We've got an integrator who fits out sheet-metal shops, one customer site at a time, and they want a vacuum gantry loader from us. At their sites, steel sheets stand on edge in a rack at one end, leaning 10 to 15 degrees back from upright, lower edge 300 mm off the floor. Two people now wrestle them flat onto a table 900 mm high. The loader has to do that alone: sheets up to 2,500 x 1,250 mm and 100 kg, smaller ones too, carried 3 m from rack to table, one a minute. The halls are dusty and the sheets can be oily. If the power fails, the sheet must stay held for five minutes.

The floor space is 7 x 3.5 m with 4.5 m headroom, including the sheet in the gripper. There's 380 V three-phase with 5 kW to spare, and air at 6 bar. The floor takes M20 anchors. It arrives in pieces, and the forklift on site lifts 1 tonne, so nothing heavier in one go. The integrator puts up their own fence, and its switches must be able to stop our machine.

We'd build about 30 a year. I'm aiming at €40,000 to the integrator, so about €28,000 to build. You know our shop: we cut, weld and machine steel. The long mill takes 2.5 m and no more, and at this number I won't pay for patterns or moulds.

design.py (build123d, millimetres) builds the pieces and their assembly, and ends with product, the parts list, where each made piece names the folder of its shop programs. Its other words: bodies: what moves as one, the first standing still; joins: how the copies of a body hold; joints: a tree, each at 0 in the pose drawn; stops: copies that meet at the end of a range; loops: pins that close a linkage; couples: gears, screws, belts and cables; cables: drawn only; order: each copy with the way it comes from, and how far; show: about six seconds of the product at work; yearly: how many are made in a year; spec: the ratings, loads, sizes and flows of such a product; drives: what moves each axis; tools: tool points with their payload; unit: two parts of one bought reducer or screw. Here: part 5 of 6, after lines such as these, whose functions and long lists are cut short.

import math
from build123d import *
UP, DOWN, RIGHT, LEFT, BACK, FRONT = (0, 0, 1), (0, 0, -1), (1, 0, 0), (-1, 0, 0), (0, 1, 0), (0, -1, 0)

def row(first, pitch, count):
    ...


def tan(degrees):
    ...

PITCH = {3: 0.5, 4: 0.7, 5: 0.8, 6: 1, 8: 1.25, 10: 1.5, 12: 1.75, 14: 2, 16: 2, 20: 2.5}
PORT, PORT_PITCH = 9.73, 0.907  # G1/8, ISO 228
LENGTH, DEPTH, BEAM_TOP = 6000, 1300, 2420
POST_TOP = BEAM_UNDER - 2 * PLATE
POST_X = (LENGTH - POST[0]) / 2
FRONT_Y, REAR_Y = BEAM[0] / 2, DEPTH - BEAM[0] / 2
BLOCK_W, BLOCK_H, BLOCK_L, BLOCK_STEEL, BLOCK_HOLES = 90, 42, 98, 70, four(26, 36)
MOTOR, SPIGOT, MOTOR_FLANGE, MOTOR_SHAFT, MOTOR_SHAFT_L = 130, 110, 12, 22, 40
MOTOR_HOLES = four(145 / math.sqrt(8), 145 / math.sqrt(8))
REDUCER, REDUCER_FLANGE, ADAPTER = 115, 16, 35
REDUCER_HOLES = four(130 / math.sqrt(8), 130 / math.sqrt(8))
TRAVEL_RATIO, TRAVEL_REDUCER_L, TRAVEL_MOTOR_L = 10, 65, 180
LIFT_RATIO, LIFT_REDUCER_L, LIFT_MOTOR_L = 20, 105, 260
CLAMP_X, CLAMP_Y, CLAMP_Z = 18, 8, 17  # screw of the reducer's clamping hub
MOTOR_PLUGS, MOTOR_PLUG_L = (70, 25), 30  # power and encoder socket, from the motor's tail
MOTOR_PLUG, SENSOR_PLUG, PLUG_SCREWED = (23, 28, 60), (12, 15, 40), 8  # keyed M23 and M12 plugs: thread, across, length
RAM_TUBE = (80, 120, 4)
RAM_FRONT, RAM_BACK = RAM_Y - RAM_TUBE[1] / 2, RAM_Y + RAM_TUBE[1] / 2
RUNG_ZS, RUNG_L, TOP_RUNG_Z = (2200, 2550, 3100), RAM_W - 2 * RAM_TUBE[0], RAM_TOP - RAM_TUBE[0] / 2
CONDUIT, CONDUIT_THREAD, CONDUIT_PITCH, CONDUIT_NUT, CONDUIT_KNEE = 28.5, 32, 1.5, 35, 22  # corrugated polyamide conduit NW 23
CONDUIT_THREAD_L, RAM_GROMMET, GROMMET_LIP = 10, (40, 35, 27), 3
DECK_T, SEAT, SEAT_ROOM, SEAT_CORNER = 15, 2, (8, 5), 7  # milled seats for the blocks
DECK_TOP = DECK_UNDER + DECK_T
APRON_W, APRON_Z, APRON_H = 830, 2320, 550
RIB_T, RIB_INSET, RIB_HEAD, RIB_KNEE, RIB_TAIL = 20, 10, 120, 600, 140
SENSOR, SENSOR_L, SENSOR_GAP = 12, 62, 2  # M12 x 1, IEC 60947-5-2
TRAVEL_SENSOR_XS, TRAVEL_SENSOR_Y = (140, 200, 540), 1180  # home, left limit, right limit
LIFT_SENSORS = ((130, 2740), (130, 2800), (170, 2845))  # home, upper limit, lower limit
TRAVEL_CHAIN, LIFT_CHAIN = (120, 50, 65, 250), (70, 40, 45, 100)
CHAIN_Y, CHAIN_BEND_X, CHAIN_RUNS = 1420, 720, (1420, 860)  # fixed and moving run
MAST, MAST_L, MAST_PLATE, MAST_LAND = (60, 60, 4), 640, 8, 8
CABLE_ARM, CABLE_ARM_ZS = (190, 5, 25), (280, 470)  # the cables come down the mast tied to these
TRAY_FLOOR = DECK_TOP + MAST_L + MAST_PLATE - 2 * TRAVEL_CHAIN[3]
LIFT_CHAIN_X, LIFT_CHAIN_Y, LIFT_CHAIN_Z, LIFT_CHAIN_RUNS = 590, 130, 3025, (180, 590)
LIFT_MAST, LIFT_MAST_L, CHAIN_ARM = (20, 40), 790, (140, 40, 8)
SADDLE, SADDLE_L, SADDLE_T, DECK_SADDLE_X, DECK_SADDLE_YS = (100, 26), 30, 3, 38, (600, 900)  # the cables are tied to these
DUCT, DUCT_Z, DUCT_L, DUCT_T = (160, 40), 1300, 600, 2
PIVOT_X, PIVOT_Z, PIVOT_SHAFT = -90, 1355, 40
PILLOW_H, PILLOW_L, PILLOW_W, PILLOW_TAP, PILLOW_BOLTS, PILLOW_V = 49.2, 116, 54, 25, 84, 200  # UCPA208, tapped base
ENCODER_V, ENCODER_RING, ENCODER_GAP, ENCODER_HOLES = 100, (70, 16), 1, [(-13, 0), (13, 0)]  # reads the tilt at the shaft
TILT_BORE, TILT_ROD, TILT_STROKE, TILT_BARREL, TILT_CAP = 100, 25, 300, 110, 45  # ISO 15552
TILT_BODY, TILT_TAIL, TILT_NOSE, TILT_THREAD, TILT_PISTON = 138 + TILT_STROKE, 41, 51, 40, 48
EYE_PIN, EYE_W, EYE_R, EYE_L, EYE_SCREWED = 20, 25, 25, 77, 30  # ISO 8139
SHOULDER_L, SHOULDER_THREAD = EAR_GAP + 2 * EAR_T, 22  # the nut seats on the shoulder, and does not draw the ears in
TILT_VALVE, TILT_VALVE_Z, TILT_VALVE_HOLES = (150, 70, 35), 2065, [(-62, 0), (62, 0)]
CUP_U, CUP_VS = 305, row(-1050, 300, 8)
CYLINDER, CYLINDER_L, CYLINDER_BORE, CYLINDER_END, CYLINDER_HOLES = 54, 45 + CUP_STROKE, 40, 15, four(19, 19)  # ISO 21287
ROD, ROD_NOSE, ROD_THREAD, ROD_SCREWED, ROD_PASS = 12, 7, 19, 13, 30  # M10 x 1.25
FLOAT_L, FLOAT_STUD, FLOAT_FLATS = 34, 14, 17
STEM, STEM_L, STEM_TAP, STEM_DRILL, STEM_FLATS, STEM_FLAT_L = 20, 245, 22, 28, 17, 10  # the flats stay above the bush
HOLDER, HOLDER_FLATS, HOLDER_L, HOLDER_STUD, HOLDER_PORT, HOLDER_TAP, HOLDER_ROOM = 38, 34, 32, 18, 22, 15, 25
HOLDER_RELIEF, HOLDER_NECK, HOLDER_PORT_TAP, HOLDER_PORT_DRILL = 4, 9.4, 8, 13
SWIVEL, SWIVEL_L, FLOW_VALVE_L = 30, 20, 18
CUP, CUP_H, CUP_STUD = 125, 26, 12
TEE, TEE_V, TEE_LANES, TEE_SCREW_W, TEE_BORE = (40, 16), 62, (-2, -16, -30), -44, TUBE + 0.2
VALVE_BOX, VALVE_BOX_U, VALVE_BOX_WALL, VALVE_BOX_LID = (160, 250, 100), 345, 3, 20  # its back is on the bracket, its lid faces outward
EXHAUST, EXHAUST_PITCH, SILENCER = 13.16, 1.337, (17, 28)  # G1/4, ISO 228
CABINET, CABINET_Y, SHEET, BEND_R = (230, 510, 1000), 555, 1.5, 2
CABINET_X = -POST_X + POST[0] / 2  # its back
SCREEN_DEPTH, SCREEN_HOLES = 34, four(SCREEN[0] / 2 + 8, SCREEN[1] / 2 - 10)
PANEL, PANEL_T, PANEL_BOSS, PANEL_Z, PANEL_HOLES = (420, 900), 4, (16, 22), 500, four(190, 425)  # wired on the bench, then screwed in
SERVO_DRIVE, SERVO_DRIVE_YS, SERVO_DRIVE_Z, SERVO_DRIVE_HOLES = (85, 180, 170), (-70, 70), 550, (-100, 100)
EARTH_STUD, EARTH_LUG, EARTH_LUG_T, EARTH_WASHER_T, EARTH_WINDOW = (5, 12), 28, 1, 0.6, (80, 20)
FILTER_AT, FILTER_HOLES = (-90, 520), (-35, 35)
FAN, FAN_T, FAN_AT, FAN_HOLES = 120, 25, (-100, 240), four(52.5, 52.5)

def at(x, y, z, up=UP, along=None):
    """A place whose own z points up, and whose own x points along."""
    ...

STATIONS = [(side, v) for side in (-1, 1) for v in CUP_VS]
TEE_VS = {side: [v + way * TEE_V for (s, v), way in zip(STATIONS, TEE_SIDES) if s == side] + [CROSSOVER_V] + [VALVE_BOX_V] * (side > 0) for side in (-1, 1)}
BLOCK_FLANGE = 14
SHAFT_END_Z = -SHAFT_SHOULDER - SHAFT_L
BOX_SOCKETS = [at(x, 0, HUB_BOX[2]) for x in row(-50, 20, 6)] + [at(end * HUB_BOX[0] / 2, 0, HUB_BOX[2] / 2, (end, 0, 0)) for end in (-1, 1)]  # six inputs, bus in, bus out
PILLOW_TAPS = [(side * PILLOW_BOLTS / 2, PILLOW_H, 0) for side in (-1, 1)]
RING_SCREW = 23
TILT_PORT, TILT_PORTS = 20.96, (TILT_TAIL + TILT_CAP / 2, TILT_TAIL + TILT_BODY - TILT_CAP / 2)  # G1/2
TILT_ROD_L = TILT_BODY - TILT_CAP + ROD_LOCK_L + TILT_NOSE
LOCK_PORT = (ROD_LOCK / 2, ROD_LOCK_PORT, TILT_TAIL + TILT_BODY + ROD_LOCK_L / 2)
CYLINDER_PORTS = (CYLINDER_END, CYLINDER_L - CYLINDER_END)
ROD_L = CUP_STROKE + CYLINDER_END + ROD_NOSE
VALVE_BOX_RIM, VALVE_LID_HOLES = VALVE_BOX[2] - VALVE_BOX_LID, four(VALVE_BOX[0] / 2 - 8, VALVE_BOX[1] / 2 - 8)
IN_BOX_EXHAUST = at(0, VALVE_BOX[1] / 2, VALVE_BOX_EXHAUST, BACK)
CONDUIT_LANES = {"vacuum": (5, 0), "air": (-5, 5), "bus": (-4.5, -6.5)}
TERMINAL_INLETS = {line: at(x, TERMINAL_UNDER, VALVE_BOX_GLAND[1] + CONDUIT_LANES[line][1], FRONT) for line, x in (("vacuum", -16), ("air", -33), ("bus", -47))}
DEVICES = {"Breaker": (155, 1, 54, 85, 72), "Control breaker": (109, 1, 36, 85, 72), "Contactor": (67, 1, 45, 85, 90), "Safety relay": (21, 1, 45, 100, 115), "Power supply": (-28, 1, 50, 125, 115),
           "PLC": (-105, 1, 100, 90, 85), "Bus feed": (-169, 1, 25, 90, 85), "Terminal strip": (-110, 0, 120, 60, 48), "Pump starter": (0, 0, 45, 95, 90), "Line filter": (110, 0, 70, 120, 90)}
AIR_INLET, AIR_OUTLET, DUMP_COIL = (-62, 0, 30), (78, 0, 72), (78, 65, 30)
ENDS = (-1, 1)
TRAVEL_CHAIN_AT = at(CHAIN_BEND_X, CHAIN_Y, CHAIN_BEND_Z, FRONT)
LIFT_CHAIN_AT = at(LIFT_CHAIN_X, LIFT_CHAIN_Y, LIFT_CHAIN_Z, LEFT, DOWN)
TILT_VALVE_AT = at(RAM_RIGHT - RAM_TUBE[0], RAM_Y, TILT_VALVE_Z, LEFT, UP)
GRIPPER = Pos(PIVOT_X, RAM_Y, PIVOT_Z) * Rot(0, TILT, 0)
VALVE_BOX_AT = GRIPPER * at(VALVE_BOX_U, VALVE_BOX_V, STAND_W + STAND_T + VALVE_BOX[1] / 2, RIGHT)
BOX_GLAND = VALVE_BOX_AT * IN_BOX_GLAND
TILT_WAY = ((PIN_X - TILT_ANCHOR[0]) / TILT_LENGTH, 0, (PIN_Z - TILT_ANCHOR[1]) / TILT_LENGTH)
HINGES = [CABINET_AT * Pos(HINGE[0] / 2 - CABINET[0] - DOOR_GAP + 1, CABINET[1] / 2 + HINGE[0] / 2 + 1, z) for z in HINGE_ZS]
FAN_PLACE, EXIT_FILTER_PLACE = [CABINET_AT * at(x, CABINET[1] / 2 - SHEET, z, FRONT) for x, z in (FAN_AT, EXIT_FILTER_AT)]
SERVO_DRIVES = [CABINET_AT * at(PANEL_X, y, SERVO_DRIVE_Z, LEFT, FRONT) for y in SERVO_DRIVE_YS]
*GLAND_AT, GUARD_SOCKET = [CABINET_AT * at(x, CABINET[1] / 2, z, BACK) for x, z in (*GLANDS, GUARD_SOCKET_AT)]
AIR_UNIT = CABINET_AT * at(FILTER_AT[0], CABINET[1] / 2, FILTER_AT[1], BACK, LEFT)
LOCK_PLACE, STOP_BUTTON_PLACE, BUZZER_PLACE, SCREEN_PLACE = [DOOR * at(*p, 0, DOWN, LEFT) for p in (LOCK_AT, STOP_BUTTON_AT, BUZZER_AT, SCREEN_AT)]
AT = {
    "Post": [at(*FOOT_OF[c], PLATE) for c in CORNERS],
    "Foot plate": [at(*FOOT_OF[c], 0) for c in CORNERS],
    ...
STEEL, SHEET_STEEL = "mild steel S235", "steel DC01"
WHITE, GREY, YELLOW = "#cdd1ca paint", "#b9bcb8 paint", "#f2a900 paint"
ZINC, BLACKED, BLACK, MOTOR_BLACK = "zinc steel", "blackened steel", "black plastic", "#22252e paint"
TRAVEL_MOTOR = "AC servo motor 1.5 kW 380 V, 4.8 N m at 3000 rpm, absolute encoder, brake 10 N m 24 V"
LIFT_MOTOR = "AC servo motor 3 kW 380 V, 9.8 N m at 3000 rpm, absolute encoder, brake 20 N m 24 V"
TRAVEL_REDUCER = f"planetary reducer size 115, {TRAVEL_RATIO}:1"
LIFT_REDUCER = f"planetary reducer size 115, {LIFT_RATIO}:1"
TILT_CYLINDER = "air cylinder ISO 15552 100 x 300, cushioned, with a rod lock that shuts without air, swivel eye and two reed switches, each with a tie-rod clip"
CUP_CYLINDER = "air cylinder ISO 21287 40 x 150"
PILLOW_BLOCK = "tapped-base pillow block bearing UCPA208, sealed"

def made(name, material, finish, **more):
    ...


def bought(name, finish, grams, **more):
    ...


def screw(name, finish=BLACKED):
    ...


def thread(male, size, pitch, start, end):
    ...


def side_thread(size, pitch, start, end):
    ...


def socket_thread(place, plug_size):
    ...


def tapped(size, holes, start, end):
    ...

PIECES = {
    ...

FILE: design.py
    "Air unit": bought("air service unit G1/2: shut-off valve, filter, regulator 6 bar, soft-start and dump valve 24 V 3 W, coupling plug, 10 mm outlet", "aluminium", 1400, threads=tapped(6, [(x, 0) for x in FILTER_HOLES], 0, 14)),
    "Air unit screw": screw("ISO4762 M6x12"),
    "Deck": made("Deck", STEEL, YELLOW, threads=[side_thread(SENSOR, 1, (x, TRAVEL_SENSOR_Y, 0), (x, TRAVEL_SENSOR_Y, DECK_T)) for x in TRAVEL_SENSOR_XS]),
    "Apron": made("Apron", STEEL, YELLOW, threads=[side_thread(SENSOR, 1, (x, z - APRON_Z, 0), (x, z - APRON_Z, DECK_T)) for x, z in LIFT_SENSORS]),
    "Rib": made("Rib", STEEL, YELLOW),
    "Rib screw": screw("ISO4762 M10x35"),
    "Apron screw": screw("ISO10642 M10x35", YELLOW),
    "Edge screw": screw("ISO4762 M6x30"),
    "Carriage pin": bought("spring pin ISO 8752 8 x 30", BLACKED, 7, material="spring steel"),
    "Mast foot": made("Mast foot", STEEL, YELLOW),
    "Travel mast": made("Travel mast", STEEL, YELLOW),
    "Mast plate": made("Mast plate", STEEL, YELLOW),
    "Cable arm": made("Cable arm", STEEL, YELLOW),
    "Lift mast": made("Lift mast", STEEL, YELLOW),
    "Mast screw": screw("ISO4762 M8x30"),
    "Vacuum tank": bought("vacuum tank 25 l with check valve, gauge and two push-in ports for 12 mm tube", "#4a4f58 paint", 11000),
    "Tank screw": screw("ISO4762 M8x16"),
    "Chain guide": made("Chain guide", SHEET_STEEL, YELLOW),
    "Pinion guard": made("Pinion guard", SHEET_STEEL, YELLOW),
    "Guard floor": made("Guard floor", SHEET_STEEL, YELLOW),
    "Cable saddle": made("Cable saddle", SHEET_STEEL, YELLOW),
    "Jack block": made("Jack block", STEEL, YELLOW),
    "Jack screw": screw("ISO4017 M8x40", ZINC),
    "Jack nut": {"bought": "ISO4032 M8"},
    "Ball block": bought("linear guide ball block HGW30CC with wipers", "steel", 1090, threads=tapped(10, BLOCK_HOLES, BLOCK_H, BLOCK_H - BLOCK_FLANGE), material="hardened steel"),
    "Block screw": screw("ISO4762 M10x25"),
    "Stop block": made("Stop block", STEEL, ZINC),
    "Stop screw": screw("ISO4762 M10x35"),
    "Parking screw": screw("ISO4017 M16x110", ZINC),
    "Parking nut": {"bought": "ISO4035 M16"},
    "Sensor": bought("inductive proximity switch M12, 4 mm, 24 V", "chrome", 30, threads=[thread(True, SENSOR, 1, 0, SENSOR_L)]),
    "Sensor nut": bought("sensor lock nut M12x1", ZINC, 4, threads=[thread(False, SENSOR, 1, 0, 4)]),
    "Sensor box": bought("fieldbus input box, 8 x M12, 24 V", BLACK, 250, threads=[socket_thread(p, SENSOR_PLUG) for p in BOX_SOCKETS]),
    "Sensor box screw": screw("ISO4762 M5x35"),
    "Sensor plug": bought("plug M12, keyed, IEC 61076-2-101", BLACK, 12, threads=[thread(False, SENSOR_PLUG[0], 1, 0, PLUG_SCREWED)]),
    "Lift chain": bought("energy chain 50 x 25, R100, 1.1 m", BLACK, 950, material="PA6-GF30"),
    "Lift chain end": bought("end bracket with strain relief for an energy chain 50 x 25", BLACK, 70, material="PA6-GF30"),
    "Drive plate": made("Drive plate", STEEL, ZINC),
    "Drive plate washer": {"bought": "ISO7089 M10"},
    "Drive plate screw": screw("ISO4762 M10x30"),
    "Reducer screw": screw("ISO4762 M8x30"),
    "Travel reducer": bought(TRAVEL_REDUCER, "aluminium", 3600, threads=tapped(8, REDUCER_HOLES, 0, REDUCER_FLANGE)),
    "Travel reducer output": bought(TRAVEL_REDUCER, "steel", 1500, threads=[thread(False, 12, 1.75, SHAFT_END_Z, SHAFT_END_Z + 28)]),
    "Travel reducer input": bought(TRAVEL_REDUCER, "steel", 500, threads=[side_thread(6, 1, (CLAMP_X, -1, CLAMP_Z), (CLAMP_X, -17, CLAMP_Z))]),
    "Travel reducer adapter": bought(TRAVEL_REDUCER, MOTOR_BLACK, 900, threads=tapped(8, MOTOR_HOLES, ADAPTER, ADAPTER - 24)),
    "Lift reducer": bought(LIFT_REDUCER, "aluminium", 5000, threads=tapped(8, REDUCER_HOLES, 0, REDUCER_FLANGE)),
    "Lift reducer output": bought(LIFT_REDUCER, "steel", 2100, threads=[thread(False, 12, 1.75, SHAFT_END_Z, SHAFT_END_Z + 28)]),
    "Lift reducer input": bought(LIFT_REDUCER, "steel", 500, threads=[side_thread(6, 1, (CLAMP_X, -1, CLAMP_Z), (CLAMP_X, -17, CLAMP_Z))]),
    "Lift reducer adapter": bought(LIFT_REDUCER, MOTOR_BLACK, 900, threads=tapped(8, MOTOR_HOLES, ADAPTER, ADAPTER - 24)),
    "Travel motor": bought(TRAVEL_MOTOR, MOTOR_BLACK, 6600, threads=[socket_thread(at(0, MOTOR / 2 + MOTOR_PLUG_L - PLUG_SCREWED, TRAVEL_MOTOR_L - back, BACK), MOTOR_PLUG) for back in MOTOR_PLUGS]),
    "Travel rotor": bought(TRAVEL_MOTOR, "steel", 1900),
    "Lift motor": bought(LIFT_MOTOR, MOTOR_BLACK, 9800, threads=[socket_thread(at(0, MOTOR / 2 + MOTOR_PLUG_L - PLUG_SCREWED, LIFT_MOTOR_L - back, BACK), MOTOR_PLUG) for back in MOTOR_PLUGS]),
    "Lift rotor": bought(LIFT_MOTOR, "steel", 3200),
    "Clamp screw": screw("ISO4762 M6x20"),
    "Motor screw": screw("ISO4762 M8x30"),
    "Motor plug": bought("plug M23, keyed, 630 V 28 A", ZINC, 110, threads=[thread(False, MOTOR_PLUG[0], 1, 0, PLUG_SCREWED)]),
    "Key": bought("parallel key DIN 6885 A 10x8x40", "steel", 24, material="steel C45"),
    "Pinion": made("Pinion", "case-hardening steel 16MnCr5", BLACKED),
    "Pinion washer": made("Pinion washer", "steel C45", BLACKED),
    "Pinion screw": screw("ISO10642 M12x35"),
    "Left stile": made("Left stile", STEEL, WHITE),
    "Right stile": made("Right stile", STEEL, WHITE),
    "Diagonal": made("Diagonal", STEEL, WHITE),
    "Top rung": made("Top rung", STEEL, WHITE),
    "Rung": made("Rung", STEEL, WHITE),
    "Stile cap": made("Stile cap", STEEL, WHITE),
    "Diagonal cap": made("Diagonal cap", STEEL, WHITE),
    "Ram tie": made("Ram tie", STEEL, WHITE),
    "Lift rail pad": made("Lift rail pad", STEEL, WHITE),
    "Lift rack pad": made("Lift rack pad", STEEL, WHITE),
    "Stop lug": made("Stop lug", STEEL, WHITE),
    "Chain arm": made("Chain arm", STEEL, WHITE),
    "Ram saddle": made("Cable saddle", SHEET_STEEL, WHITE),
    "Ram flange": made("Ram flange", STEEL, WHITE),
    "Anchor ear": made("Anchor ear", STEEL, WHITE),
    "Lift rail": bought("profile rail HGR30 x 1680", "steel", 7500, material="hardened steel"),
    "Lift rail screw": screw("ISO4762 M8x25"),
    "Lift rack": bought("hardened spur rack, module 3, 29 x 29, 126 teeth", BLACKED, 6800, material="hardened steel"),
    "Lift rack screw": screw("ISO4762 M8x30"),
    "Lift buffer": bought("polyurethane buffer 50 x 75, stud M10", "#e01428 plastic", 125, threads=[thread(True, 10, 1.5, 0, -18)], material="polyurethane"),
    "Top buffer": bought("polyurethane buffer 50 x 50, stud M10", "#e01428 plastic", 95, threads=[thread(True, 10, 1.5, 0, -18)], material="polyurethane"),
    "Upper cover": made("Upper cover", SHEET_STEEL, GREY),
    "Lower cover": made("Lower cover", SHEET_STEEL, GREY),
    "Cover screw": screw("ISO7380 M4x8", ZINC),
    "Tilt valve": bought("proportional 5/3 solenoid valve with pilot checks, a 3/2 valve for the rod lock and fieldbus inputs, 24 V 12 W", "aluminium", 1000),
    "Tilt valve screw": screw("ISO4762 M4x40"),
    "Ram gland": bought("conduit gland M32x1.5, swivelling, 45 degrees", BLACK, 35, threads=[thread(True, CONDUIT_THREAD, CONDUIT_PITCH, 0, -CONDUIT_THREAD_L)]),
    "Ram grommet": bought("open grommet for a 35 hole in a 4 wall", "black rubber", 7, material="rubber EPDM"),
    "Fork plate": made("Fork plate", STEEL, WHITE),
    "Fork web": made("Fork web", STEEL, WHITE),
    "Fork gusset": made("Fork gusset", STEEL, WHITE),
    "Fork screw": screw("ISO4762 M12x40"),
    "Pillow block": bought(PILLOW_BLOCK, "#3c5a50 paint", 1300, threads=[side_thread(14, PITCH[14], (x, y, z), (x, y - PILLOW_TAP, z)) for x, y, z in PILLOW_TAPS]),
    "Pillow washer": {"bought": "ISO7089 M14"},
    "Pillow screw": screw("ISO4762 M14x40"),
    "Encoder head": bought("read head of an absolute magnetic ring encoder, 0.1 degree, 24 V", BLACK, 40, threads=tapped(4, ENCODER_HOLES, 0, -12)),
    "Encoder screw": screw("ISO4762 M4x30"),
    "Tilt barrel": bought(TILT_CYLINDER, "aluminium", 8000, threads=[*[side_thread(TILT_PORT, 1.814, (TILT_BARREL / 2, 0, z), (TILT_BARREL / 2 - 16, 0, z)) for z in TILT_PORTS],
                                                                     side_thread(PORT, PORT_PITCH, LOCK_PORT, (LOCK_PORT[0] - 8, *LOCK_PORT[1:]))]),
    "Tilt rod": bought(TILT_CYLINDER, "chrome", 2750, threads=[thread(True, 20, 1.5, TILT_ROD_L, TILT_ROD_L + TILT_THREAD)]),
    "Reed switch": bought(TILT_CYLINDER, BLACK, 20),
    "Tilt elbow": bought("push-in elbow G1/2, 10 mm tube", BLACK, 45, threads=[thread(True, TILT_PORT, 1.814, 0, -10)]),
    "Lock elbow": bought("push-in elbow G1/8, 8 mm tube", BLACK, 13, threads=[thread(True, PORT, PORT_PITCH, 0, -5.5)]),
    "Rod eye": bought("rod eye ISO 8139 M20x1.5 with spherical bearing", ZINC, 420, threads=[thread(False, 20, 1.5, -EYE_L, EYE_SCREWED + 3 - EYE_L)]),
    "Rod eye nut": {"bought": "ISO4035 M20x1.5"},
    "Shoulder screw": bought("shoulder screw ISO 7379 20 x 50, M16", BLACKED, 210, threads=[thread(True, 16, 2, -SHOULDER_L, -SHOULDER_L - SHOULDER_THREAD)], material="hardened steel"),
    "Shoulder nut": {"bought": "ISO7040 M16"},
    "Left beam": made("Left beam", STEEL, WHITE),
    "Right beam": made("Right beam", STEEL, WHITE),
    "End beam": made("End beam", STEEL, WHITE),
    "Stand pad": made("Stand pad", STEEL, WHITE),
    "Cheek": made("Cheek", STEEL, WHITE),
    "Lever ear": made("Lever ear", STEEL, WHITE),
    "Pivot shaft": made("Pivot shaft", "steel C45", BLACKED),
    "Pillow ring": bought(PILLOW_BLOCK, "steel", 450, threads=[side_thread(8, 1.25, (0, -26.5, RING_SCREW), (0, -20, RING_SCREW))]),
    "Encoder ring": bought("magnetic ring 70, bore 40, for an absolute read head", "steel", 300, threads=[side_thread(8, 1.25, (0, -ENCODER_RING[0] / 2, 0), (0, -PIVOT_SHAFT / 2, 0))]),
    "Ring screw": screw("ISO4026 M8x8"),
    "Pivot hub": made("Pivot hub", "steel C45", BLACKED),
    "Hub screw": screw("ISO4762 M8x30"),
    "Hub washer": made("Hub washer", STEEL, ZINC),
    "Shaft screw": screw("ISO4762 M12x25"),
    "Stand foot": made("Stand foot", STEEL, WHITE),
    "Stand post": made("Stand post", STEEL, WHITE),
    "Stand head": made("Stand head", STEEL, WHITE),
    "Stand screw": screw("ISO4762 M6x16"),
    "Linear bush": bought("linear ball bush LMKC20UU, long, with centre flange", "steel", 260),
    "Bush screw": screw("ISO4762 M5x16"),
    "Cup cylinder": bought(CUP_CYLINDER, "#ddd8cc paint", 750, threads=tapped(6, CYLINDER_HOLES, 0, 16) + [side_thread(PORT, PORT_PITCH, (-CYLINDER / 2, 0, z), (6 - CYLINDER / 2, 0, z)) for z in CYLINDER_PORTS]),
    "Cylinder screw": screw("ISO4762 M6x20"),
    "Cylinder elbow": bought("push-in elbow G1/8, 8 mm tube", BLACK, 13, threads=[thread(True, PORT, PORT_PITCH, 0, -5.5)]),
    "Cup rod": bought(CUP_CYLINDER, "chrome", 220, threads=[thread(True, 10, 1.25, -ROD_L, -ROD_L - ROD_THREAD)]),
    "Rod nut": {"bought": "ISO4035 M10x1.25"},
    "Floating joint": bought("floating joint M10x1.25", BLACKED, 80, threads=[thread(False, 10, 1.25, 0, -ROD_SCREWED - 1), thread(True, 10, 1.25, -FLOAT_L, -FLOAT_L - FLOAT_STUD)]),
    "Stem": made("Stem", "hardened shaft steel", "chrome", threads=[thread(False, 12, 1.75, -STEM_L, STEM_TAP - STEM_L)]),
    "Cup holder": made("Cup holder", "aluminium 6061-T6", "aluminium", threads=[thread(True, 12, 1.75, HOLDER_L + HOLDER_RELIEF, HOLDER_L + HOLDER_STUD)]),
    "Flow valve": bought("flow check G1/8, shuts when its cup is uncovered", "aluminium", 9, threads=[thread(True, PORT, PORT_PITCH, 0, -5.5), thread(False, PORT, PORT_PITCH, FLOW_VALVE_L, FLOW_VALVE_L - HOLDER_PORT_TAP)]),
    "Holder elbow": bought("push-in elbow G1/8, 8 mm tube", BLACK, 13, threads=[thread(True, PORT, PORT_PITCH, 0, -5.5)]),
    "Cup swivel": bought("self-centring cup swivel M12, hollow, 10 degrees each way, with sealing ring", "aluminium", 55, threads=[thread(False, 12, 1.75, 0, HOLDER_TAP), thread(True, 12, 1.75, SWIVEL_L, SWIVEL_L + CUP_STUD)]),
    "Cup": bought("flat suction cup 125 for oily sheet, nitrile rubber with cleats inside the lip, on an aluminium plate, hollow stud M12 with sealing ring", "#d4d8de rubber", 150, threads=[thread(True, 12, 1.75, 0, CUP_STUD)]),
    "Tee block": bought("triple push-in tee, 8 mm tube", BLACK, 30),
    "Tee screw": screw("ISO4762 M3x8"),
    "Tee plug": bought("blanking plug for an 8 mm push-in fitting", BLACK, 2),
    "Outrigger": made("Outrigger", STEEL, WHITE),
    "Box bracket": made("Box bracket", STEEL, WHITE),
    "Outrigger screw": screw("ISO4762 M6x16"),
    "Valve box": bought("ABS enclosure 250 x 160 x 100, body", "#3a4044 plastic", 350, threads=tapped(4, VALVE_LID_HOLES, VALVE_BOX_RIM, VALVE_BOX_RIM - 14)),
    "Valve terminal": bought("fieldbus valve terminal: closed-centre 5/3 valve with a precision regulator, locked at 0.7 bar, in the outstroke and end-of-stroke pressure switches, normally open vacuum valve with blow-off, check valve, filter, vacuum switch; 24 V 8 W", "aluminium", 1400,
                             threads=[socket_thread(TERMINAL_INLETS["bus"], SENSOR_PLUG), side_thread(EXHAUST, EXHAUST_PITCH, *[list((IN_BOX_EXHAUST * Pos(0, 0, -VALVE_BOX_WALL - depth)).position) for depth in (0, 12)])]),
    "Valve terminal screw": screw("ISO4762 M5x16"),
    "Terminal plug": bought("plug M12, keyed, IEC 61076-2-101", BLACK, 12, threads=[thread(False, SENSOR_PLUG[0], 1, 0, PLUG_SCREWED)]),
    "Silencer": bought("sintered silencer G1/4", "brass", 25, threads=[thread(True, EXHAUST, EXHAUST_PITCH, 0, -11)]),
    "Valve lid": bought("ABS enclosure 250 x 160 x 100, lid", "#3a4044 plastic", 180),
    "Lid screw": screw("ISO4762 M4x20"),
    "Box gland": bought("conduit gland M32x1.5, swivelling, 45 degrees", BLACK, 35, threads=[thread(True, CONDUIT_THREAD, CONDUIT_PITCH, 0, -CONDUIT_THREAD_L)]),
    "Box gland nut": bought("gland lock nut M32x1.5", BLACK, 5, threads=[thread(False, CONDUIT_THREAD, CONDUIT_PITCH, 0, 6)]),
}


def each(*names):
    """Copies by name: "Post" is all of them, "Post-2" one, "Post-1..2" a run."""
    found = []
    for name in names:
        piece, _, numbers = name.rpartition("-") if name not in AT else (name, "", f"1..{len(AT[name])}")
        first, _, last = numbers.partition("..")
        found += [f"{piece}-{k}" for k in range(int(first), int(last or first) + 1)]
    return found


def place_of(copy):
    piece, _, number = copy.rpartition("-")
    return AT[piece][int(number) - 1]


def way_of(place, way=UP):
    return [round(v, 6) + 0 for v in (place * Pos(way)).position - place.position]


def put(names, way, travel=100):
    return [{"put": each(*names.split(", ")), "from": way, "travel": travel}]


def along(names, *path):
    return [{"put": each(*names.split(", ")), "path": path}]


def lay(names):
    return [{"put": each(names)}]


def drive_in(names, travel=50, way=UP):
    """Each copy comes in along its own axis."""
    steps = {}
    for copy in each(*names.split(", ")):
        steps.setdefault(tuple(way_of(place_of(copy), way)), []).append(copy)
    return [{"put": group, "from": direction, "travel": travel} for direction, group in steps.items()]


def aside(name, *steps):
    return [{"group": name, "steps": [step for part in steps for step in part]}]


def fit(name, way, travel):
    return [{"put": ["@" + name], "from": way, "travel": travel}]


def welds(*pairs):
    """MIG fillet welds; one name against many."""
    joins = []
    for first, second in pairs:
        a, b = each(*first.split(", ")), each(*second.split(", "))
        joins += [[p, q, "weld"] for p, q in zip(a, b * len(a) if len(b) == 1 else b)]
    return joins


G_UP, G_DOWN, G_RIGHT = (way_of(GRIPPER, way) for way in (UP, DOWN, RIGHT))
CUPS = range(1, len(STATIONS) + 1)


def end_frame(name, first, lower, upper, inward, *more):
    both = f"{first}..{first + 1}"
    return aside(name, lay(lower), put(f"Post-{first}", FRONT), put(upper, UP, 300), put(f"Post-{first + 1}", BACK), put(f"Foot plate-{both}", DOWN), put(f"Cap plate-{both}", UP),
                 put(f"Knee-{both}", inward, 400), put(f"Post pad-{both}", inward), *more)


def drive_unit(axis, k, way):
    screws = f"{4 * k - 3}..{4 * k}"
    return (aside(f"{axis} drive", lay(f"Drive plate-{k}"), put(f"{axis} reducer, {axis} reducer output, {axis} reducer input, {axis} reducer adapter", way),
                  drive_in(f"Reducer screw-{screws}"), drive_in(f"Key-{k}", 20, RIGHT), drive_in(f"Pinion-{k}", 70, DOWN), drive_in(f"Pinion washer-{k}"), drive_in(f"Pinion screw-{k}"))
            + fit(f"{axis} drive", way, 120) + drive_in(f"Drive plate washer-{screws}") + drive_in(f"Drive plate screw-{screws}") + aside(f"jack {k}", lay(f"Jack screw-{k}"), drive_in(f"Jack nut-{k}", 45, DOWN)) + fit(f"jack {k}", way_of(AT["Jack screw"][k - 1]), 50)
            + put(f"{axis} motor, {axis} rotor", way, 60) + drive_in(f"Motor screw-{screws}") + drive_in(f"Clamp screw-{k}", 90) + drive_in(f"Motor plug-{2 * k - 1}..{2 * k}"))


def cup_unit(k):
    screws = f"{4 * k - 3}..{4 * k}"
    return (aside(f"cylinder {k}", [{"put": each(f"Cup cylinder-{k}", f"Cup rod-{k}")}], put(f"Rod nut-{k}", G_DOWN, 30), put(f"Floating joint-{k}", G_DOWN, 30), drive_in(f"Cylinder elbow-{2 * k - 1}..{2 * k}", 20))
            + aside(f"stem {k}", lay(f"Stem-{k}"), put(f"Cup holder-{k}", G_DOWN, 30), drive_in(f"Flow valve-{k}", 20), drive_in(f"Holder elbow-{k}", 20), put(f"Cup swivel-{k}", G_DOWN, 30), put(f"Cup-{k}", G_DOWN, 30))
            + aside(f"stand {k}", lay(f"Stand foot-{k}"), put(f"Stand post-{k}", G_UP, 30), put(f"Stand head-{k}", G_UP, 30)))


ORDER = [
    *end_frame("left frame", 1, "Cabinet tie", "Tie-2", RIGHT, put("Cable duct", BACK), put("Cabinet stay", FRONT)), *fit("left frame", UP, 100),
    *end_frame("right frame", 3, "Tie-1", "Tie-3", LEFT, put("Button plate, Cable tab-1..2", BACK), put("Cable tab-3..4", RIGHT)), *fit("right frame", UP, 100),
    *aside("bridge", lay("Front beam"), put("Tie-4..7", BACK), put("Rear beam", BACK), drive_in("Beam cap, Gland cap"), put("Bridge plate", DOWN), put("Beam pad", DOWN),
           put("Pump plate, Flag-1..2", UP)), *fit("bridge", UP, 300),
    *drive_in("Joint screw", 60), *drive_in("Joint dowel", 60), *drive_in("Beam gland", 20), *drive_in("Stop box"), *drive_in("Stop box screw"),
    *put("Left rack pad, Travel rail pad-1", UP), *put("Right rack pad, Travel rail pad-2", UP), *drive_in("Levelling screw"), *drive_in("Pad screw"), {"put": each("Front bed", "Rear bed"), "in_place": "poured"},
    *put("Travel rail, Travel rack, Vacuum pump, Braking resistor", UP), *drive_in("Travel rail screw, Travel rack screw, Pump screw, Resistor screw"),
    *put("Ball block-2, Ball block-4", LEFT, 2900), *put("Ball block-1, Ball block-3", LEFT, 2200),
    *aside("mast", lay("Travel mast"), put("Mast foot", DOWN), put("Mast plate", UP), put("Cable arm", FRONT)),
    *aside("apron", lay("Apron"), put("Jack block-2", BACK), drive_in("Pinion guard-2", 100, DOWN), drive_in("Guard floor-2", 100, DOWN), put("Stop block", FRONT), drive_in("Stop screw")),
    *aside("carriage", lay("Deck"), put("Chain guide, Cable saddle, Jack block-1", UP), drive_in("Pinion guard-1", 100, DOWN), drive_in("Guard floor-1", 100, DOWN), put("Rib, Lift mast", UP), fit("mast", UP, 100),
           drive_in("Rib screw, Mast screw"), fit("apron", FRONT, 100), drive_in("Apron screw, Edge screw"), drive_in("Carriage pin", 50, DOWN)), *fit("carriage", UP, 300), *drive_in("Block screw-1..8"), *along("Block screw-9..16", (0, 0, 50), (0, 300, 0)),
    *[step for k in (1, 2) for step in aside(f"buffer {k}", lay(f"Buffer base-{k}"), put(f"Buffer post-{k}", UP), put(f"Buffer gusset-{k}", UP), drive_in(f"Travel buffer-{k}")) + fit(f"buffer {k}", UP, 100)],
    *drive_in("Buffer screw"), *put("Sensor box", UP), *drive_in("Sensor box screw"), *drive_in("Sensor plug"),
    *aside("ram", lay("Left stile"), put("Rung", RIGHT), put("Top rung", UP), put("Right stile", RIGHT), put("Diagonal", DOWN), put("Stile cap, Diagonal cap", DOWN), put("Ram flange", LEFT), put("Anchor ear-1", DOWN), put("Anchor ear-2", DOWN),
           put("Lift rail pad, Lift rack pad, Ram tie, Stop lug, Chain arm, Ram saddle, Flag-3..4", BACK), put("Lift rail, Lift rack", BACK), drive_in("Lift rail screw, Lift rack screw"), drive_in("Lift buffer, Top buffer", 30),
           drive_in("Tilt valve"), drive_in("Tilt valve screw"), drive_in("Ram gland"), drive_in("Ram grommet", 20), put("Ball block-5, Ball block-7", DOWN, 420), put("Ball block-6, Ball block-8", UP, 950)),
    *fit("ram", FRONT, 300), *drive_in("Block screw-17..32", 220),
    *[step for k in (1, 2) for step in aside(f"parking {k}", lay(f"Parking screw-{k}"), drive_in(f"Parking nut-{k}", 80, DOWN)) + fit(f"parking {k}", BACK, 80)], *drive_in("Sensor", 70), *drive_in("Sensor nut", 20),
    *drive_unit("Travel", 1, UP), *drive_unit("Lift", 2, BACK), *put("Vacuum tank", UP), *drive_in("Tank screw"),
    *aside("fork", lay("Fork plate"), put("Fork web", UP), put("Fork gusset", UP), put("Encoder head", DOWN), drive_in("Encoder screw")), *fit("fork", LEFT, 100), *drive_in("Fork screw"),
    *aside("tilt cylinder", [{"put": each("Tilt barrel", "Tilt rod", "Reed switch")}], drive_in("Rod eye nut"), drive_in("Rod eye"), drive_in("Tilt elbow, Lock elbow", 20)),
    *fit("tilt cylinder", TILT_WAY, 800), *drive_in("Shoulder screw-1", 120), *drive_in("Shoulder nut-1", 120),
    *[step for k in CUPS for step in cup_unit(k)],
    *aside("gripper", lay("Left beam"), put("Cheek", G_RIGHT), put("Right beam", G_RIGHT), put("End beam-1", FRONT), put("End beam-2", BACK), put("Stand pad", G_UP), put("Lever ear-1", G_UP), put("Lever ear-2", G_UP),
           put("Pillow block-1, Pillow ring-1", UP, 150), put("Pillow block-2, Pillow ring-2", UP, 150), put("Encoder ring", UP, 150),
           [{"put": ["Pivot shaft-1"], "path": [[0, -620, 0], [200 * v for v in G_UP]]}], drive_in("Pivot hub"), drive_in("Hub screw"), drive_in("Hub washer"), drive_in("Shaft screw"), drive_in("Ring screw", 20),
           drive_in("Tee block", 30, RIGHT), drive_in("Tee screw", 20), drive_in("Tee plug", 20)), *fit("gripper", DOWN, 300),
    *[step for name in ("Pillow washer", "Pillow screw") for step in along(name, (0, 0, 150), (-600, 0, 0))],
    *drive_in("Shoulder screw-2", 80), *drive_in("Shoulder nut-2", 30),
    *put("Upper cover", FRONT), *along("Lower cover", (0, -6, 0), (30, 0, 0), (0, -100, 0)), *drive_in("Cover screw", 20),
    *[step for k in CUPS for step in fit(f"stand {k}", G_UP, 50) + drive_in(f"Stand screw-{4 * k - 3}..{4 * k}", 260)],
    *[step for k in CUPS for step in fit(f"cylinder {k}", G_UP, 230)], *drive_in("Cylinder screw", 30), *drive_in("Linear bush", 50, DOWN), *drive_in("Bush screw", 50),
    *[step for k in CUPS for step in fit(f"stem {k}", G_DOWN, 100)],
    *aside("outrigger", lay("Outrigger"), put("Box bracket", G_UP)), *fit("outrigger", G_UP, 100), *drive_in("Outrigger screw", 20), *put("Valve box", G_RIGHT), *put("Valve terminal", G_RIGHT), *drive_in("Valve terminal screw", 100),
    *drive_in("Box gland"), *drive_in("Box gland nut", 20), *drive_in("Silencer", 12),
    *along("Terminal plug", [12 * v for v in way_of(AT["Terminal plug"][0])], [150 * v for v in G_RIGHT]), *put("Valve lid", G_RIGHT), *drive_in("Lid screw"),
    *put("Tray bracket", BACK), *drive_in("Tray bracket screw"), *put("Tray-1, Tray-3", UP), *put("Tray-2, Tray-4", UP), *drive_in("Tray screw"), *put("Travel chain, Travel chain end", UP, 80), *put("Lift chain", UP, 400), *put("Lift chain end", LEFT, 40), *drive_in("Chain screw", 100),
    *aside("cabinet", lay("Cabinet shell"), put("Panel boss, Cabinet sill", LEFT, 250), put("Cabinet floor", DOWN), put("Cabinet roof", UP), put("Hinge pin", BACK)), *fit("cabinet", LEFT, 300), *drive_in("Cabinet screw, Stay screw", 30),
    *drive_in("Earth washer-3"), *drive_in("Earth lug-3"), *drive_in("Earth screw"), *along("Fan, Exit filter", (0, -40, 0), (-300, 0, 0)), *drive_in("Fan screw"),
    *[step for k in (0, 1) for step in aside(f"rail {k + 1}", lay(f"DIN rail-{k + 1}"), *[put(name, FRONT, 450) for name, size in sorted(DEVICES.items(), key=lambda d: d[1][0]) if size[1] == k])],
    *aside("panel", lay("Mounting panel"), drive_in("Earth stud-1", 20, DOWN), fit("rail 1", LEFT, 100), fit("rail 2", LEFT, 100), put("Servo drive", LEFT), drive_in("Panel screw", 20),
           drive_in("Earth washer-1"), drive_in("Earth lug-1"), drive_in("Earth nut-1")), *fit("panel", LEFT, 300), *drive_in("Boss screw"),
    *put("Air unit", BACK), *drive_in("Air unit screw", 20), *drive_in("Gland, Guard socket"), *along("Gland nut", (0, -50, 0), (-300, 0, 0)),
    *put("Isolator", BACK, 30), *drive_in("Isolator handle"), *drive_in("Isolator screw"),
    *aside("door", lay("Cabinet door"), put("Hinge socket", BACK), drive_in("Earth stud-2", 20, DOWN), drive_in("Earth washer-2"), drive_in("Earth lug-2"), drive_in("Earth nut-2"),
           drive_in("Door seal"), drive_in("Stop button, Buzzer", 60), drive_in("Stop button nut"), drive_in("Touch screen"), drive_in("Screen screw", 20),
           put("Lock body, Lock plug", LEFT, 60), drive_in("Lock nut"), drive_in("Lock cam", 20, DOWN), drive_in("Lock screw", 20)),
    {"put": ["@door"], "path": [(0, 0, 41), (0, 20, 0), (-200, 0, 0)]}, *drive_in("Hinge nut", 20), *put("Mains plug", UP),
]

BODIES = {
    "frame": [],
    "door": each("Cabinet door", "Door seal", "Hinge socket", "Lock body", "Lock nut", "Buzzer", "Stop button", "Stop button nut", "Touch screen", "Screen screw", "Earth stud-2", "Earth washer-2", "Earth lug-2", "Earth nut-2"),
    "lock": each("Lock plug", "Lock cam", "Lock screw"),
    "travel chain": each("Travel chain"),
    "lift chain": each("Lift chain"),
    "carriage": each("Deck", "Apron", "Rib", "Rib screw", "Apron screw", "Edge screw", "Carriage pin", "Mast foot", "Mast screw", "Cable arm", "Vacuum tank", "Tank screw", "Parking screw", "Parking nut",
                     "Travel mast", "Mast plate", "Lift mast", "Chain guide", "Pinion guard", "Guard floor", "Cable saddle", "Jack block", "Jack screw", "Jack nut", "Ball block", "Block screw", "Stop block", "Stop screw", "Sensor", "Sensor nut", "Sensor box",
                     "Sensor box screw", "Sensor plug", "Travel chain end-2", "Lift chain end-1", "Chain screw-3..6", "Drive plate", "Drive plate washer", "Drive plate screw", "Reducer screw", "Travel reducer", "Travel reducer adapter", "Lift reducer", "Lift reducer adapter",
                     "Travel motor", "Lift motor", "Motor screw", "Motor plug"),
    **{f"{axis.lower()} pinion": each(f"{axis} reducer output", f"Key-{k}", f"Pinion-{k}", f"Pinion washer-{k}", f"Pinion screw-{k}") for k, axis in ((1, "Travel"), (2, "Lift"))},
    **{f"{axis.lower()} rotor": each(f"{axis} rotor", f"{axis} reducer input", f"Clamp screw-{k}") for k, axis in ((1, "Travel"), (2, "Lift"))},
    "ram": each("Left stile", "Right stile", "Diagonal", "Top rung", "Rung", "Stile cap", "Diagonal cap", "Ram tie", "Lift rail pad", "Lift rack pad", "Stop lug", "Chain arm", "Ram saddle", "Lift chain end-2", "Chain screw-7..8", "Ram flange", "Anchor ear", "Flag-3..4",
                "Lift rail", "Lift rail screw", "Lift rack", "Lift rack screw", "Lift buffer", "Top buffer", "Upper cover", "Lower cover", "Cover screw", "Tilt valve", "Tilt valve screw", "Ram gland", "Ram grommet",
                "Fork plate", "Fork web", "Fork gusset", "Fork screw", "Pillow block", "Pillow washer", "Pillow screw", "Encoder head", "Encoder screw", "Shoulder screw-1", "Shoulder nut-1"),
    "tilt barrel": each("Tilt barrel", "Reed switch", "Tilt elbow", "Lock elbow"),
    "tilt rod": each("Tilt rod", "Rod eye", "Rod eye nut"),
    "gripper": each("Left beam", "Right beam", "End beam", "Stand pad", "Cheek", "Lever ear", "Shoulder screw-2", "Shoulder nut-2", "Pivot shaft", "Pillow ring", "Encoder ring", "Ring screw", "Pivot hub", "Hub screw", "Hub washer", "Shaft screw",
                    "Stand foot", "Stand post", "Stand head", "Stand screw", "Linear bush", "Bush screw", "Cup cylinder", "Cylinder screw", "Cylinder elbow", "Tee block", "Tee screw", "Tee plug",
                    "Outrigger", "Box bracket", "Outrigger screw", "Valve box", "Valve terminal", "Valve terminal screw", "Terminal plug", "Silencer", "Valve lid", "Lid screw", "Box gland", "Box gland nut"),
    **{f"cup {k}": [f"{name}-{k}" for name in ("Cup rod", "Rod nut", "Floating joint", "Stem", "Cup holder", "Flow valve", "Holder elbow", "Cup swivel", "Cup")] for k in CUPS},
}

END_TEES = [before + k for before in (0, len(TEE_VS[-1])) for k in (1, len(CUP_VS))]
JOINS = [
    *welds(("Foot plate", "Post"), ("Cap plate", "Post"), ("Knee", "Post"), ("Knee", "Cap plate"), ("Post pad", "Post"), ("Post-1..2", "Cabinet tie"), ("Post-3..4", "Tie-1"), ("Post-1..2", "Tie-2"), ("Post-3..4", "Tie-3"),
           ("Cable duct, Cabinet stay", "Post-2"), ("Button plate, Cable tab-1..2", "Post-3"), ("Cable tab-3..4", "Tie-3"), ("Tie-4..7", "Front beam"), ("Tie-4..7", "Rear beam"), ("Pump plate", "Tie-4"), ("Flag-1..2", "Rear beam"),
           ("Beam cap", "Front beam"), ("Gland cap", "Rear beam"), *[(f"Bridge plate-{k}, Beam pad-{k}", "Front beam" if k % 2 else "Rear beam") for k in (1, 2, 3, 4)],
           ("Buffer post", "Buffer base"), ("Buffer gusset", "Buffer base"), ("Buffer gusset", "Buffer post"),
           ("Cabinet floor, Cabinet roof, Panel boss, Hinge pin", "Cabinet shell"), ("Cabinet sill", "Cabinet floor, Cabinet roof"), ("Hinge socket", "Cabinet door"),
           ("Chain guide, Pinion guard-1, Cable saddle, Jack block-1", "Deck"), ("Guard floor", "Pinion guard"), ("Pinion guard-2, Jack block-2", "Apron"), ("Mast foot, Mast plate, Cable arm", "Travel mast"),
           ("Rung, Top rung, Stile cap, Ram flange, Ram tie, Lift rail pad-1", "Left stile"), ("Diagonal cap, Ram tie", "Diagonal"), ("Rung, Top rung, Diagonal, Lift rail pad-2", "Right stile"),
           ("Rung, Top rung", "Lift rack pad"), ("Stop lug-1..2, Chain arm, Flag-4", "Top rung"), ("Stop lug-3..4, Flag-3", "Rung-2"), ("Anchor ear", "Rung-1"), ("Ram saddle", "Rung"),
           ("Fork web, Fork gusset", "Fork plate"), ("Fork gusset", "Fork web"), ("Box bracket", "Outrigger"),
           ("End beam, Cheek, Stand pad-1", "Left beam"), ("End beam, Cheek, Stand pad-2", "Right beam"), ("Lever ear", "Stand pad-2"), ("Stand foot", "Stand post"), ("Stand head", "Stand post")),
    *[[dowel, f"Cap plate-{k // 2 + 1}", "press"] for k, dowel in enumerate(each("Joint dowel"))],
    *[[dowel, f"Rib-{k // 2 % 2 + 1}", "press"] for k, dowel in enumerate(each("Carriage pin"))],
    *[[copy, f"{side} bed-1", "glue"] for side, pads in (("Front", ("Left rack pad", "Right rack pad")), ("Rear", ("Travel rail pad",))) for copy in each(f"{side} beam", *pads)],
    ["Door seal-1", "Cabinet door-1", "glue"],
    *[[reed, "Tilt barrel-1", "clamp"] for reed in each("Reed switch")],  # each by its clip round a tie rod
    ["Earth stud-1", "Mounting panel-1", "press"], ["Earth stud-2", "Cabinet door-1", "press"],
    *[[plug, f"Tee block-{END_TEES[k // len(TEE_LANES)]}", "press"] for k, plug in enumerate(each("Tee plug"))],  # pushed in by hand; the fitting's toothed collet grips it
    *[[f"{axis} rotor-1", f"{axis} reducer input-1", "clamp"] for axis in ("Travel", "Lift")],
    *[[f"{name}-1", f"DIN rail-{size[1] + 1}", "clamp"] for name, size in DEVICES.items()],  # each by its own rail clip
]


# Cables and tubes

POWER, FEEDBACK, BUS, SHEATH = "#e06a10 plastic", "#2f8a4a plastic", "#6a3f94 plastic", "black rubber"
BLUE, RED, EARTH = "#1f6fd0 plastic", "#d01c30 plastic", "#9db82a plastic"
CABLE_BEND = 4  # diameters


def spot(place, x=0, y=0, z=0):
    return (place * Pos(x, y, z)).position


def leg(body, *corners):
    """A stretch that is fast to one body, by its corners."""
    return lambda radius: [(body, *mark) for mark in rounded([Vector(c) for c in corners], radius)]


def rounded(corners, radius):
    """Point and direction at both ends of a polyline, and at both ends of a bend in each of its corners."""
    ways = [(b - a).normalized() for a, b in zip(corners, corners[1:])]
    marks = [(corners[0], ways[0])]
    for corner, before, after in zip(corners[1:], ways, ways[1:]):
        back = radius * tan(before.get_angle(after) / 2)
        marks += [(corner - before * back, before), (corner + after * back, after)]
    return marks + [(corners[-1], ways[-1])]


def cable(d, finish, *legs):
    marks = [mark for stretch in legs for mark in stretch(CABLE_BEND * d)]
    marks = [mark for mark, before in zip(marks, [None] + marks) if not before or (mark[1] - before[1]).length > 0.5]
    return {"d": d, "finish": finish, "through": [[body, [round(v, 2) for v in point], [round(v, 4) for v in way]] for body, point, way in marks]}


def round_the_bend(body, place, radius, lane):
    """The bend of an energy chain runs at half the speed of its moving end."""
    marks = [place * Pos(0, 0, lane) * Rot(0, 0, angle) * Pos(0, -radius) for angle in range(0, 181, 30)]
    return lambda _: [(body, mark.position, way_of(mark, RIGHT)) for mark in marks]


def chain_runs(name, size, bodies, band, lying=0):
    """The straight runs change their length, so their links are drawn as side bands."""
    width, height, pitch, radius = size
    bend, ends = AT[name][0], AT[f"{name} end"]
    lanes = [(y, side * (width - band) / 2) for y in (band / 2 - height / 2 + 1, 0, height / 2 - band / 2 - 1) for side in ENDS]
    return [{"d": band, "finish": BLACK, "through": [[body, list(spot(end, height / 2, y, z)), way_of(bend, RIGHT)], [name.lower(), list(spot(bend, -height / 2 - lying * pitch * (side < 0), side * radius + y, z)), way_of(bend, RIGHT)]]}
            for body, end, side in zip(bodies, ends, ENDS) for y, z in lanes]


def wire(d, finish, start, end, reach):
    """A link between two terminals that face the same way, up or down."""
    level = (max if reach > 0 else min)(start.Z, end.Z) + reach
    return cable(d, finish, leg("frame", start, (start.X, start.Y, level), (end.X, end.Y, level), end))


def terminal(name, end, across=0, out=30):
    return spot(AT[name][0], across, end * DEVICES[name][3] / 2, out)


def drive_terminal(k, end, across, out):
    return spot(SERVO_DRIVES[k], across, end * SERVO_DRIVE[1] / 2, out)


def shifted(point, **to):
    return Vector(*[to.get(axis, value) for axis, value in zip("xyz", point)])


DOOR_LANE, DOOR_SLACK = (CABINET_X - CABINET[0] + 20, HINGES[0].position.Y - 70), 300


def door_lead(k, start, end):
    """It hangs in a loop beside the hinge, and twists as the door opens."""
    x, y, drop, low, behind = DOOR_LANE[0], DOOR_LANE[1] - 6 * k, start.X - 18 - 6 * k, end.Z - DOOR_SLACK - 6 * k, end.X + 17
    return cable(4, SHEATH, leg("frame", start, shifted(start, x=drop), shifted(start, x=drop, y=y - 40), (drop, y - 40, low), (x, y, low), (x, y, low + 30)),
                 leg("door", (behind, y, end.Z - 30), (behind, y, end.Z), shifted(end, x=behind), end))

def cabinet_wiring():
    plug, gland = AT["Mains plug"][0].position, GLAND_AT[-1].position
    feed, fed = [spot(AT["Isolator"][0], 0, end * 60, -30) for end in ENDS]
    coil, mains = terminal("Contactor", 1), terminal("Line filter", -1)
    starter, tap = terminal("Pump starter", -1, out=55), terminal("Breaker", -1, 18, 45)
    clean, first = terminal("Line filter", 1, out=55), drive_terminal(0, -1, 25, 130)
    stop, buzzer, screen = spot(STOP_BUTTON_PLACE, z=-40), spot(BUZZER_PLACE, z=-40), spot(SCREEN_PLACE, 0, -30, -SCREEN_DEPTH)
    relay, alarm, plc = [spot(AT[name][0], 0, up, DEVICES[name][4] + 3) for name, up in (("Safety relay", -10), ("PLC", -15), ("PLC", 5))]
    guard, socket = terminal("Safety relay", 1, 12, 75), spot(GUARD_SOCKET, z=-9)
    dump, dump_gland, dump_coil = terminal("Safety relay", -1, -16, 76), GLAND_AT[8].position, spot(AIR_UNIT, *DUMP_COIL)
    drop, behind = -LENGTH / 2 - 20, gland.Y + 120  # the mains lead keeps out of the door's swing
    earth_in, earth_panel, earth_door, earth_frame = [terminal("Terminal strip", -1, across, out) for across, out in ((20, 25), (-20, 25), (-50, 30), (0, 30))]
    lug, door_lug, frame_lug = [spot(place, EARTH_LUG, 0, 3.5) for place in AT["Earth lug"]]
    fan_feed, fan = terminal("PLC", -1, -44, 56), spot(FAN_PLACE, 0, FAN / 2, FAN_T / 2)
    side = CABINET_Y - PANEL[0] / 2 - 15
    return [
        cable(12, SHEATH, leg("frame", plug, shifted(plug, y=behind), (drop, behind, plug.Z), (drop, behind, gland.Z), shifted(gland, y=behind), shifted(gland, y=feed.Y), feed)),
        wire(7, SHEATH, fed, terminal("Breaker", 1, 12, 45), 45),
        wire(7, SHEATH, terminal("Breaker", -1), terminal("Contactor", -1), -35),
        cable(7, SHEATH, leg("frame", coil, shifted(coil, z=coil.Z + 70), shifted(coil, y=side, z=coil.Z + 70), shifted(mains, y=side, z=mains.Z - 40), shifted(mains, z=mains.Z - 40), mains)),
        cable(7, SHEATH, leg("frame", clean, shifted(clean, z=clean.Z + 35), shifted(first, z=clean.Z + 35), first)),
        wire(7, SHEATH, drive_terminal(0, -1, -25, 130), drive_terminal(1, -1, 25, 130), -35),
        cable(5, SHEATH, leg("frame", tap, shifted(tap, z=starter.Z - 70), shifted(starter, z=starter.Z - 70), starter)),
        wire(5, SHEATH, terminal("Breaker", -1, -8, 46), terminal("Control breaker", -1, -6, 46), -22),
        wire(4, SHEATH, terminal("Control breaker", 1, 0, 45), terminal("Power supply", 1, 15, 45), 22),
        wire(3, BLUE, terminal("Power supply", 1, -10, 45), terminal("PLC", 1, 40, 45), 20),
        wire(3, BLUE, terminal("Power supply", 1, 0, 70), terminal("Safety relay", 1, -12, 70), 16),
        wire(3, BLUE, terminal("Power supply", 1, -10, 30), terminal("Bus feed", 1, 0, 30), 16),
        wire(3, BLUE, terminal("Safety relay", 1, 0, 18), terminal("Bus feed", 1, 0, 18), 28),
        wire(3, BLUE, terminal("Safety relay", 1, 0, 56), terminal("PLC", 1, 20, 56), 28),
        wire(4, BUS, terminal("PLC", -1, -25, 38), terminal("Bus feed", -1, 0, 38), -18),
        wire(3, BLUE, terminal("Safety relay", -1, 0, 58), terminal("Contactor", -1, -10, 58), -16),
        cable(5, SHEATH, leg("frame", guard, shifted(guard, z=socket.Z), shifted(socket, y=socket.Y - 40), socket)),
        cable(6, SHEATH, leg("frame", dump, dump + Vector(0, 0, -25), shifted(dump, y=dump_gland.Y - 90, z=dump.Z - 25), shifted(dump_gland, y=dump_gland.Y - 40), shifted(dump_gland, y=dump_gland.Y + 80),
                             shifted(dump_gland, x=dump_gland.X + 72, y=dump_gland.Y + 80), shifted(dump_coil, x=dump_gland.X + 72, z=dump_gland.Z), shifted(dump_coil, z=dump_gland.Z), dump_coil)),
        *[cable(3, BLUE, leg("frame", a, shifted(a, z=level), shifted(b, z=level), b)) for a, b, level in (
            (terminal("Safety relay", -1, 0, 78), drive_terminal(0, 1, 0, 78), 890), (terminal("Safety relay", -1, 0, 40), drive_terminal(1, 1, 25, 78), 885),
            (terminal("PLC", -1, 42, 55), drive_terminal(0, 1, -25, 105), 900), (terminal("PLC", -1, -10, 55), drive_terminal(1, 1, 0, 105), 900),
            (terminal("PLC", -1, -42, 20), terminal("Pump starter", 1, 10, 20), 640))],
        cable(4, EARTH, leg("frame", gland + Vector(8, -12, 0), gland + Vector(14, -35, 0), gland + Vector(40, -70, 30), shifted(earth_in, z=earth_in.Z - 60), earth_in)),
        cable(4, EARTH, leg("frame", earth_panel, shifted(earth_panel, z=earth_panel.Z - 30), shifted(lug, z=lug.Z + 25), lug)),
        cable(4, EARTH, leg("frame", earth_frame, earth_frame + Vector(0, 0, -20), shifted(earth_frame, x=frame_lug.X + 18, z=earth_frame.Z - 50), frame_lug + Vector(18, 0, 0), frame_lug)),
        cable(4, EARTH, leg("frame", earth_door, earth_door + Vector(0, 0, -18), (*DOOR_LANE, earth_door.Z - 18), (*DOOR_LANE, earth_door.Z - 36)),
              leg("door", shifted(door_lug, z=door_lug.Z + 10), door_lug)),
        cable(3, BLUE, leg("frame", fan_feed, shifted(fan_feed, z=fan.Z + 110), shifted(fan, z=fan.Z + 110), fan)),
        door_lead(0, relay, stop), door_lead(1, alarm, buzzer), door_lead(2, plc, screen),
    ]


def up_the_post(start, k):
    """From the cabinet round the post's outer side, and up the duct to below the joint plates."""
    outside, lane = -LENGTH / 2 - 28, (-POST_X - 64 + 16 * k, DEPTH + 22)
    return [(outside, start.Y + 280, start.Z), (outside, lane[1], start.Z), (*lane, start.Z), (*lane, DUCT_Z + DUCT_L + 20)]


def out_of_gland(start, k):
    gland = GLAND_AT[k].position
    return [start, shifted(start, z=gland.Z), shifted(gland, y=gland.Y - 50), shifted(gland, y=gland.Y + 70), *up_the_post(gland, k)]


CHAIN_LANES = row(-37.5, 12.5, 7)  # from the front: travel power and encoder, lift power and encoder, bus, air, vacuum
DECK_LANES = row(DECK_SADDLE_X - 39, 13, 7)
IN_TRAY, ON_DECK = TRAY_FLOOR + 10, DECK_TOP + 7


def along_the_bridge(d, finish, k, source, *onward):
    """Up to the tray, through the travel chain, back under the mast plate, and down the cable arms to the deck."""
    y, x, under, tied = CHAIN_Y + CHAIN_LANES[k], DECK_LANES[k], DECK_TOP + MAST_L - 90, REAR_Y - MAST[1] / 2 - CABLE_ARM[1] - d / 2
    fixed, moving = [shifted(end.position, y=y) for end in AT["Travel chain end"]]
    riser = Vector(source[-1]).X
    return cable(d, finish, leg("frame", *source, (riser, y, IN_TRAY), (fixed.X - 250, y, IN_TRAY), (fixed.X - 120, y, fixed.Z), fixed),
                 round_the_bend("travel chain", TRAVEL_CHAIN_AT, TRAVEL_CHAIN[3], -CHAIN_LANES[k]),
                 leg("carriage", moving, (moving.X - 150, y, moving.Z), (moving.X - 150, y, under), (x, y, under), (x, tied, under), (x, tied, ON_DECK), *onward[0]), *onward[1:])


def to_riser(corners, k):
    return [*corners, (corners[-1][0], CHAIN_Y + CHAIN_LANES[k], POST_TOP - 60)]


def on_deck(k, y):
    return [(DECK_LANES[k], y, ON_DECK)]


def motor_cable(d, finish, k):
    axis, encoder = divmod(k, 2)
    end = spot(AT["Motor plug"][k], z=MOTOR_PLUG[2])
    source = to_riser(out_of_gland(drive_terminal(axis, 1, 20 - 40 * encoder, 150), k), k)
    if axis == 0:
        over_rib = shifted(end, y=RIB_KNEE - 70)
        onward = [*on_deck(k, over_rib.Y), shifted(over_rib, x=DECK_LANES[k]), over_rib, end]
    else:
        onward = [*on_deck(k, end.Y), shifted(end, x=DECK_LANES[k]), end]
    return along_the_bridge(d, finish, k, source, onward)


LIFT_LANES = (-15, 0, 15)  # bus, air, vacuum


def down_the_ram(lane, start, *onward):
    """From the deck up the mast, through the lift chain, and down behind the rungs."""
    x, mast = LIFT_CHAIN_X + lane, AT["Lift mast"][0].position + Vector(lane, LIFT_MAST[1] / 2 + 11, 0)
    fixed, moving = [shifted(end.position, x=x) for end in AT["Lift chain end"]]
    top, over, behind = fixed.Z + 170, moving.Z + 125, RAM_BACK + 15
    rise = [*start, (mast.X, Vector(start[-1]).Y, ON_DECK), shifted(mast, z=ON_DECK), shifted(mast, z=fixed.Z - 100), (x, fixed.Y + 110, top - 90), (x, fixed.Y + 110, top), (x, fixed.Y, top), fixed]
    return (rise, round_the_bend("lift chain", LIFT_CHAIN_AT, LIFT_CHAIN[3], -lane),
            leg("ram", moving, (x, moving.Y, over), (x, behind, over), (x, behind, RUNG_ZS[0] - 70), *onward))


def into_conduit(line):
    """Straight through the ram's grommet and gland."""
    return [spot(AT["Ram gland"][0], *CONDUIT_LANES[line], depth) for depth in (-RAM_TUBE[0] - 85, CONDUIT_KNEE - 5)]


def out_of_conduit(line, d, finish, plug_length=0):
    """From the box's gland to the valve terminal."""
    lane, inlet = BOX_GLAND * Rot(0, 0, 180) * Pos(*CONDUIT_LANES[line]), TERMINAL_INLETS[line]
    corner = spot(lane, z=-VALVE_BOX[0] / 2 - inlet.position.X)
    return cable(d, finish, leg("gripper", spot(lane, z=CONDUIT_KNEE - 5), corner, spot(VALVE_BOX_AT * inlet, z=plug_length)))


def valve_port(along, across=0, boss=0):
    return spot(TILT_VALVE_AT, along, across, TILT_VALVE[2] + boss)
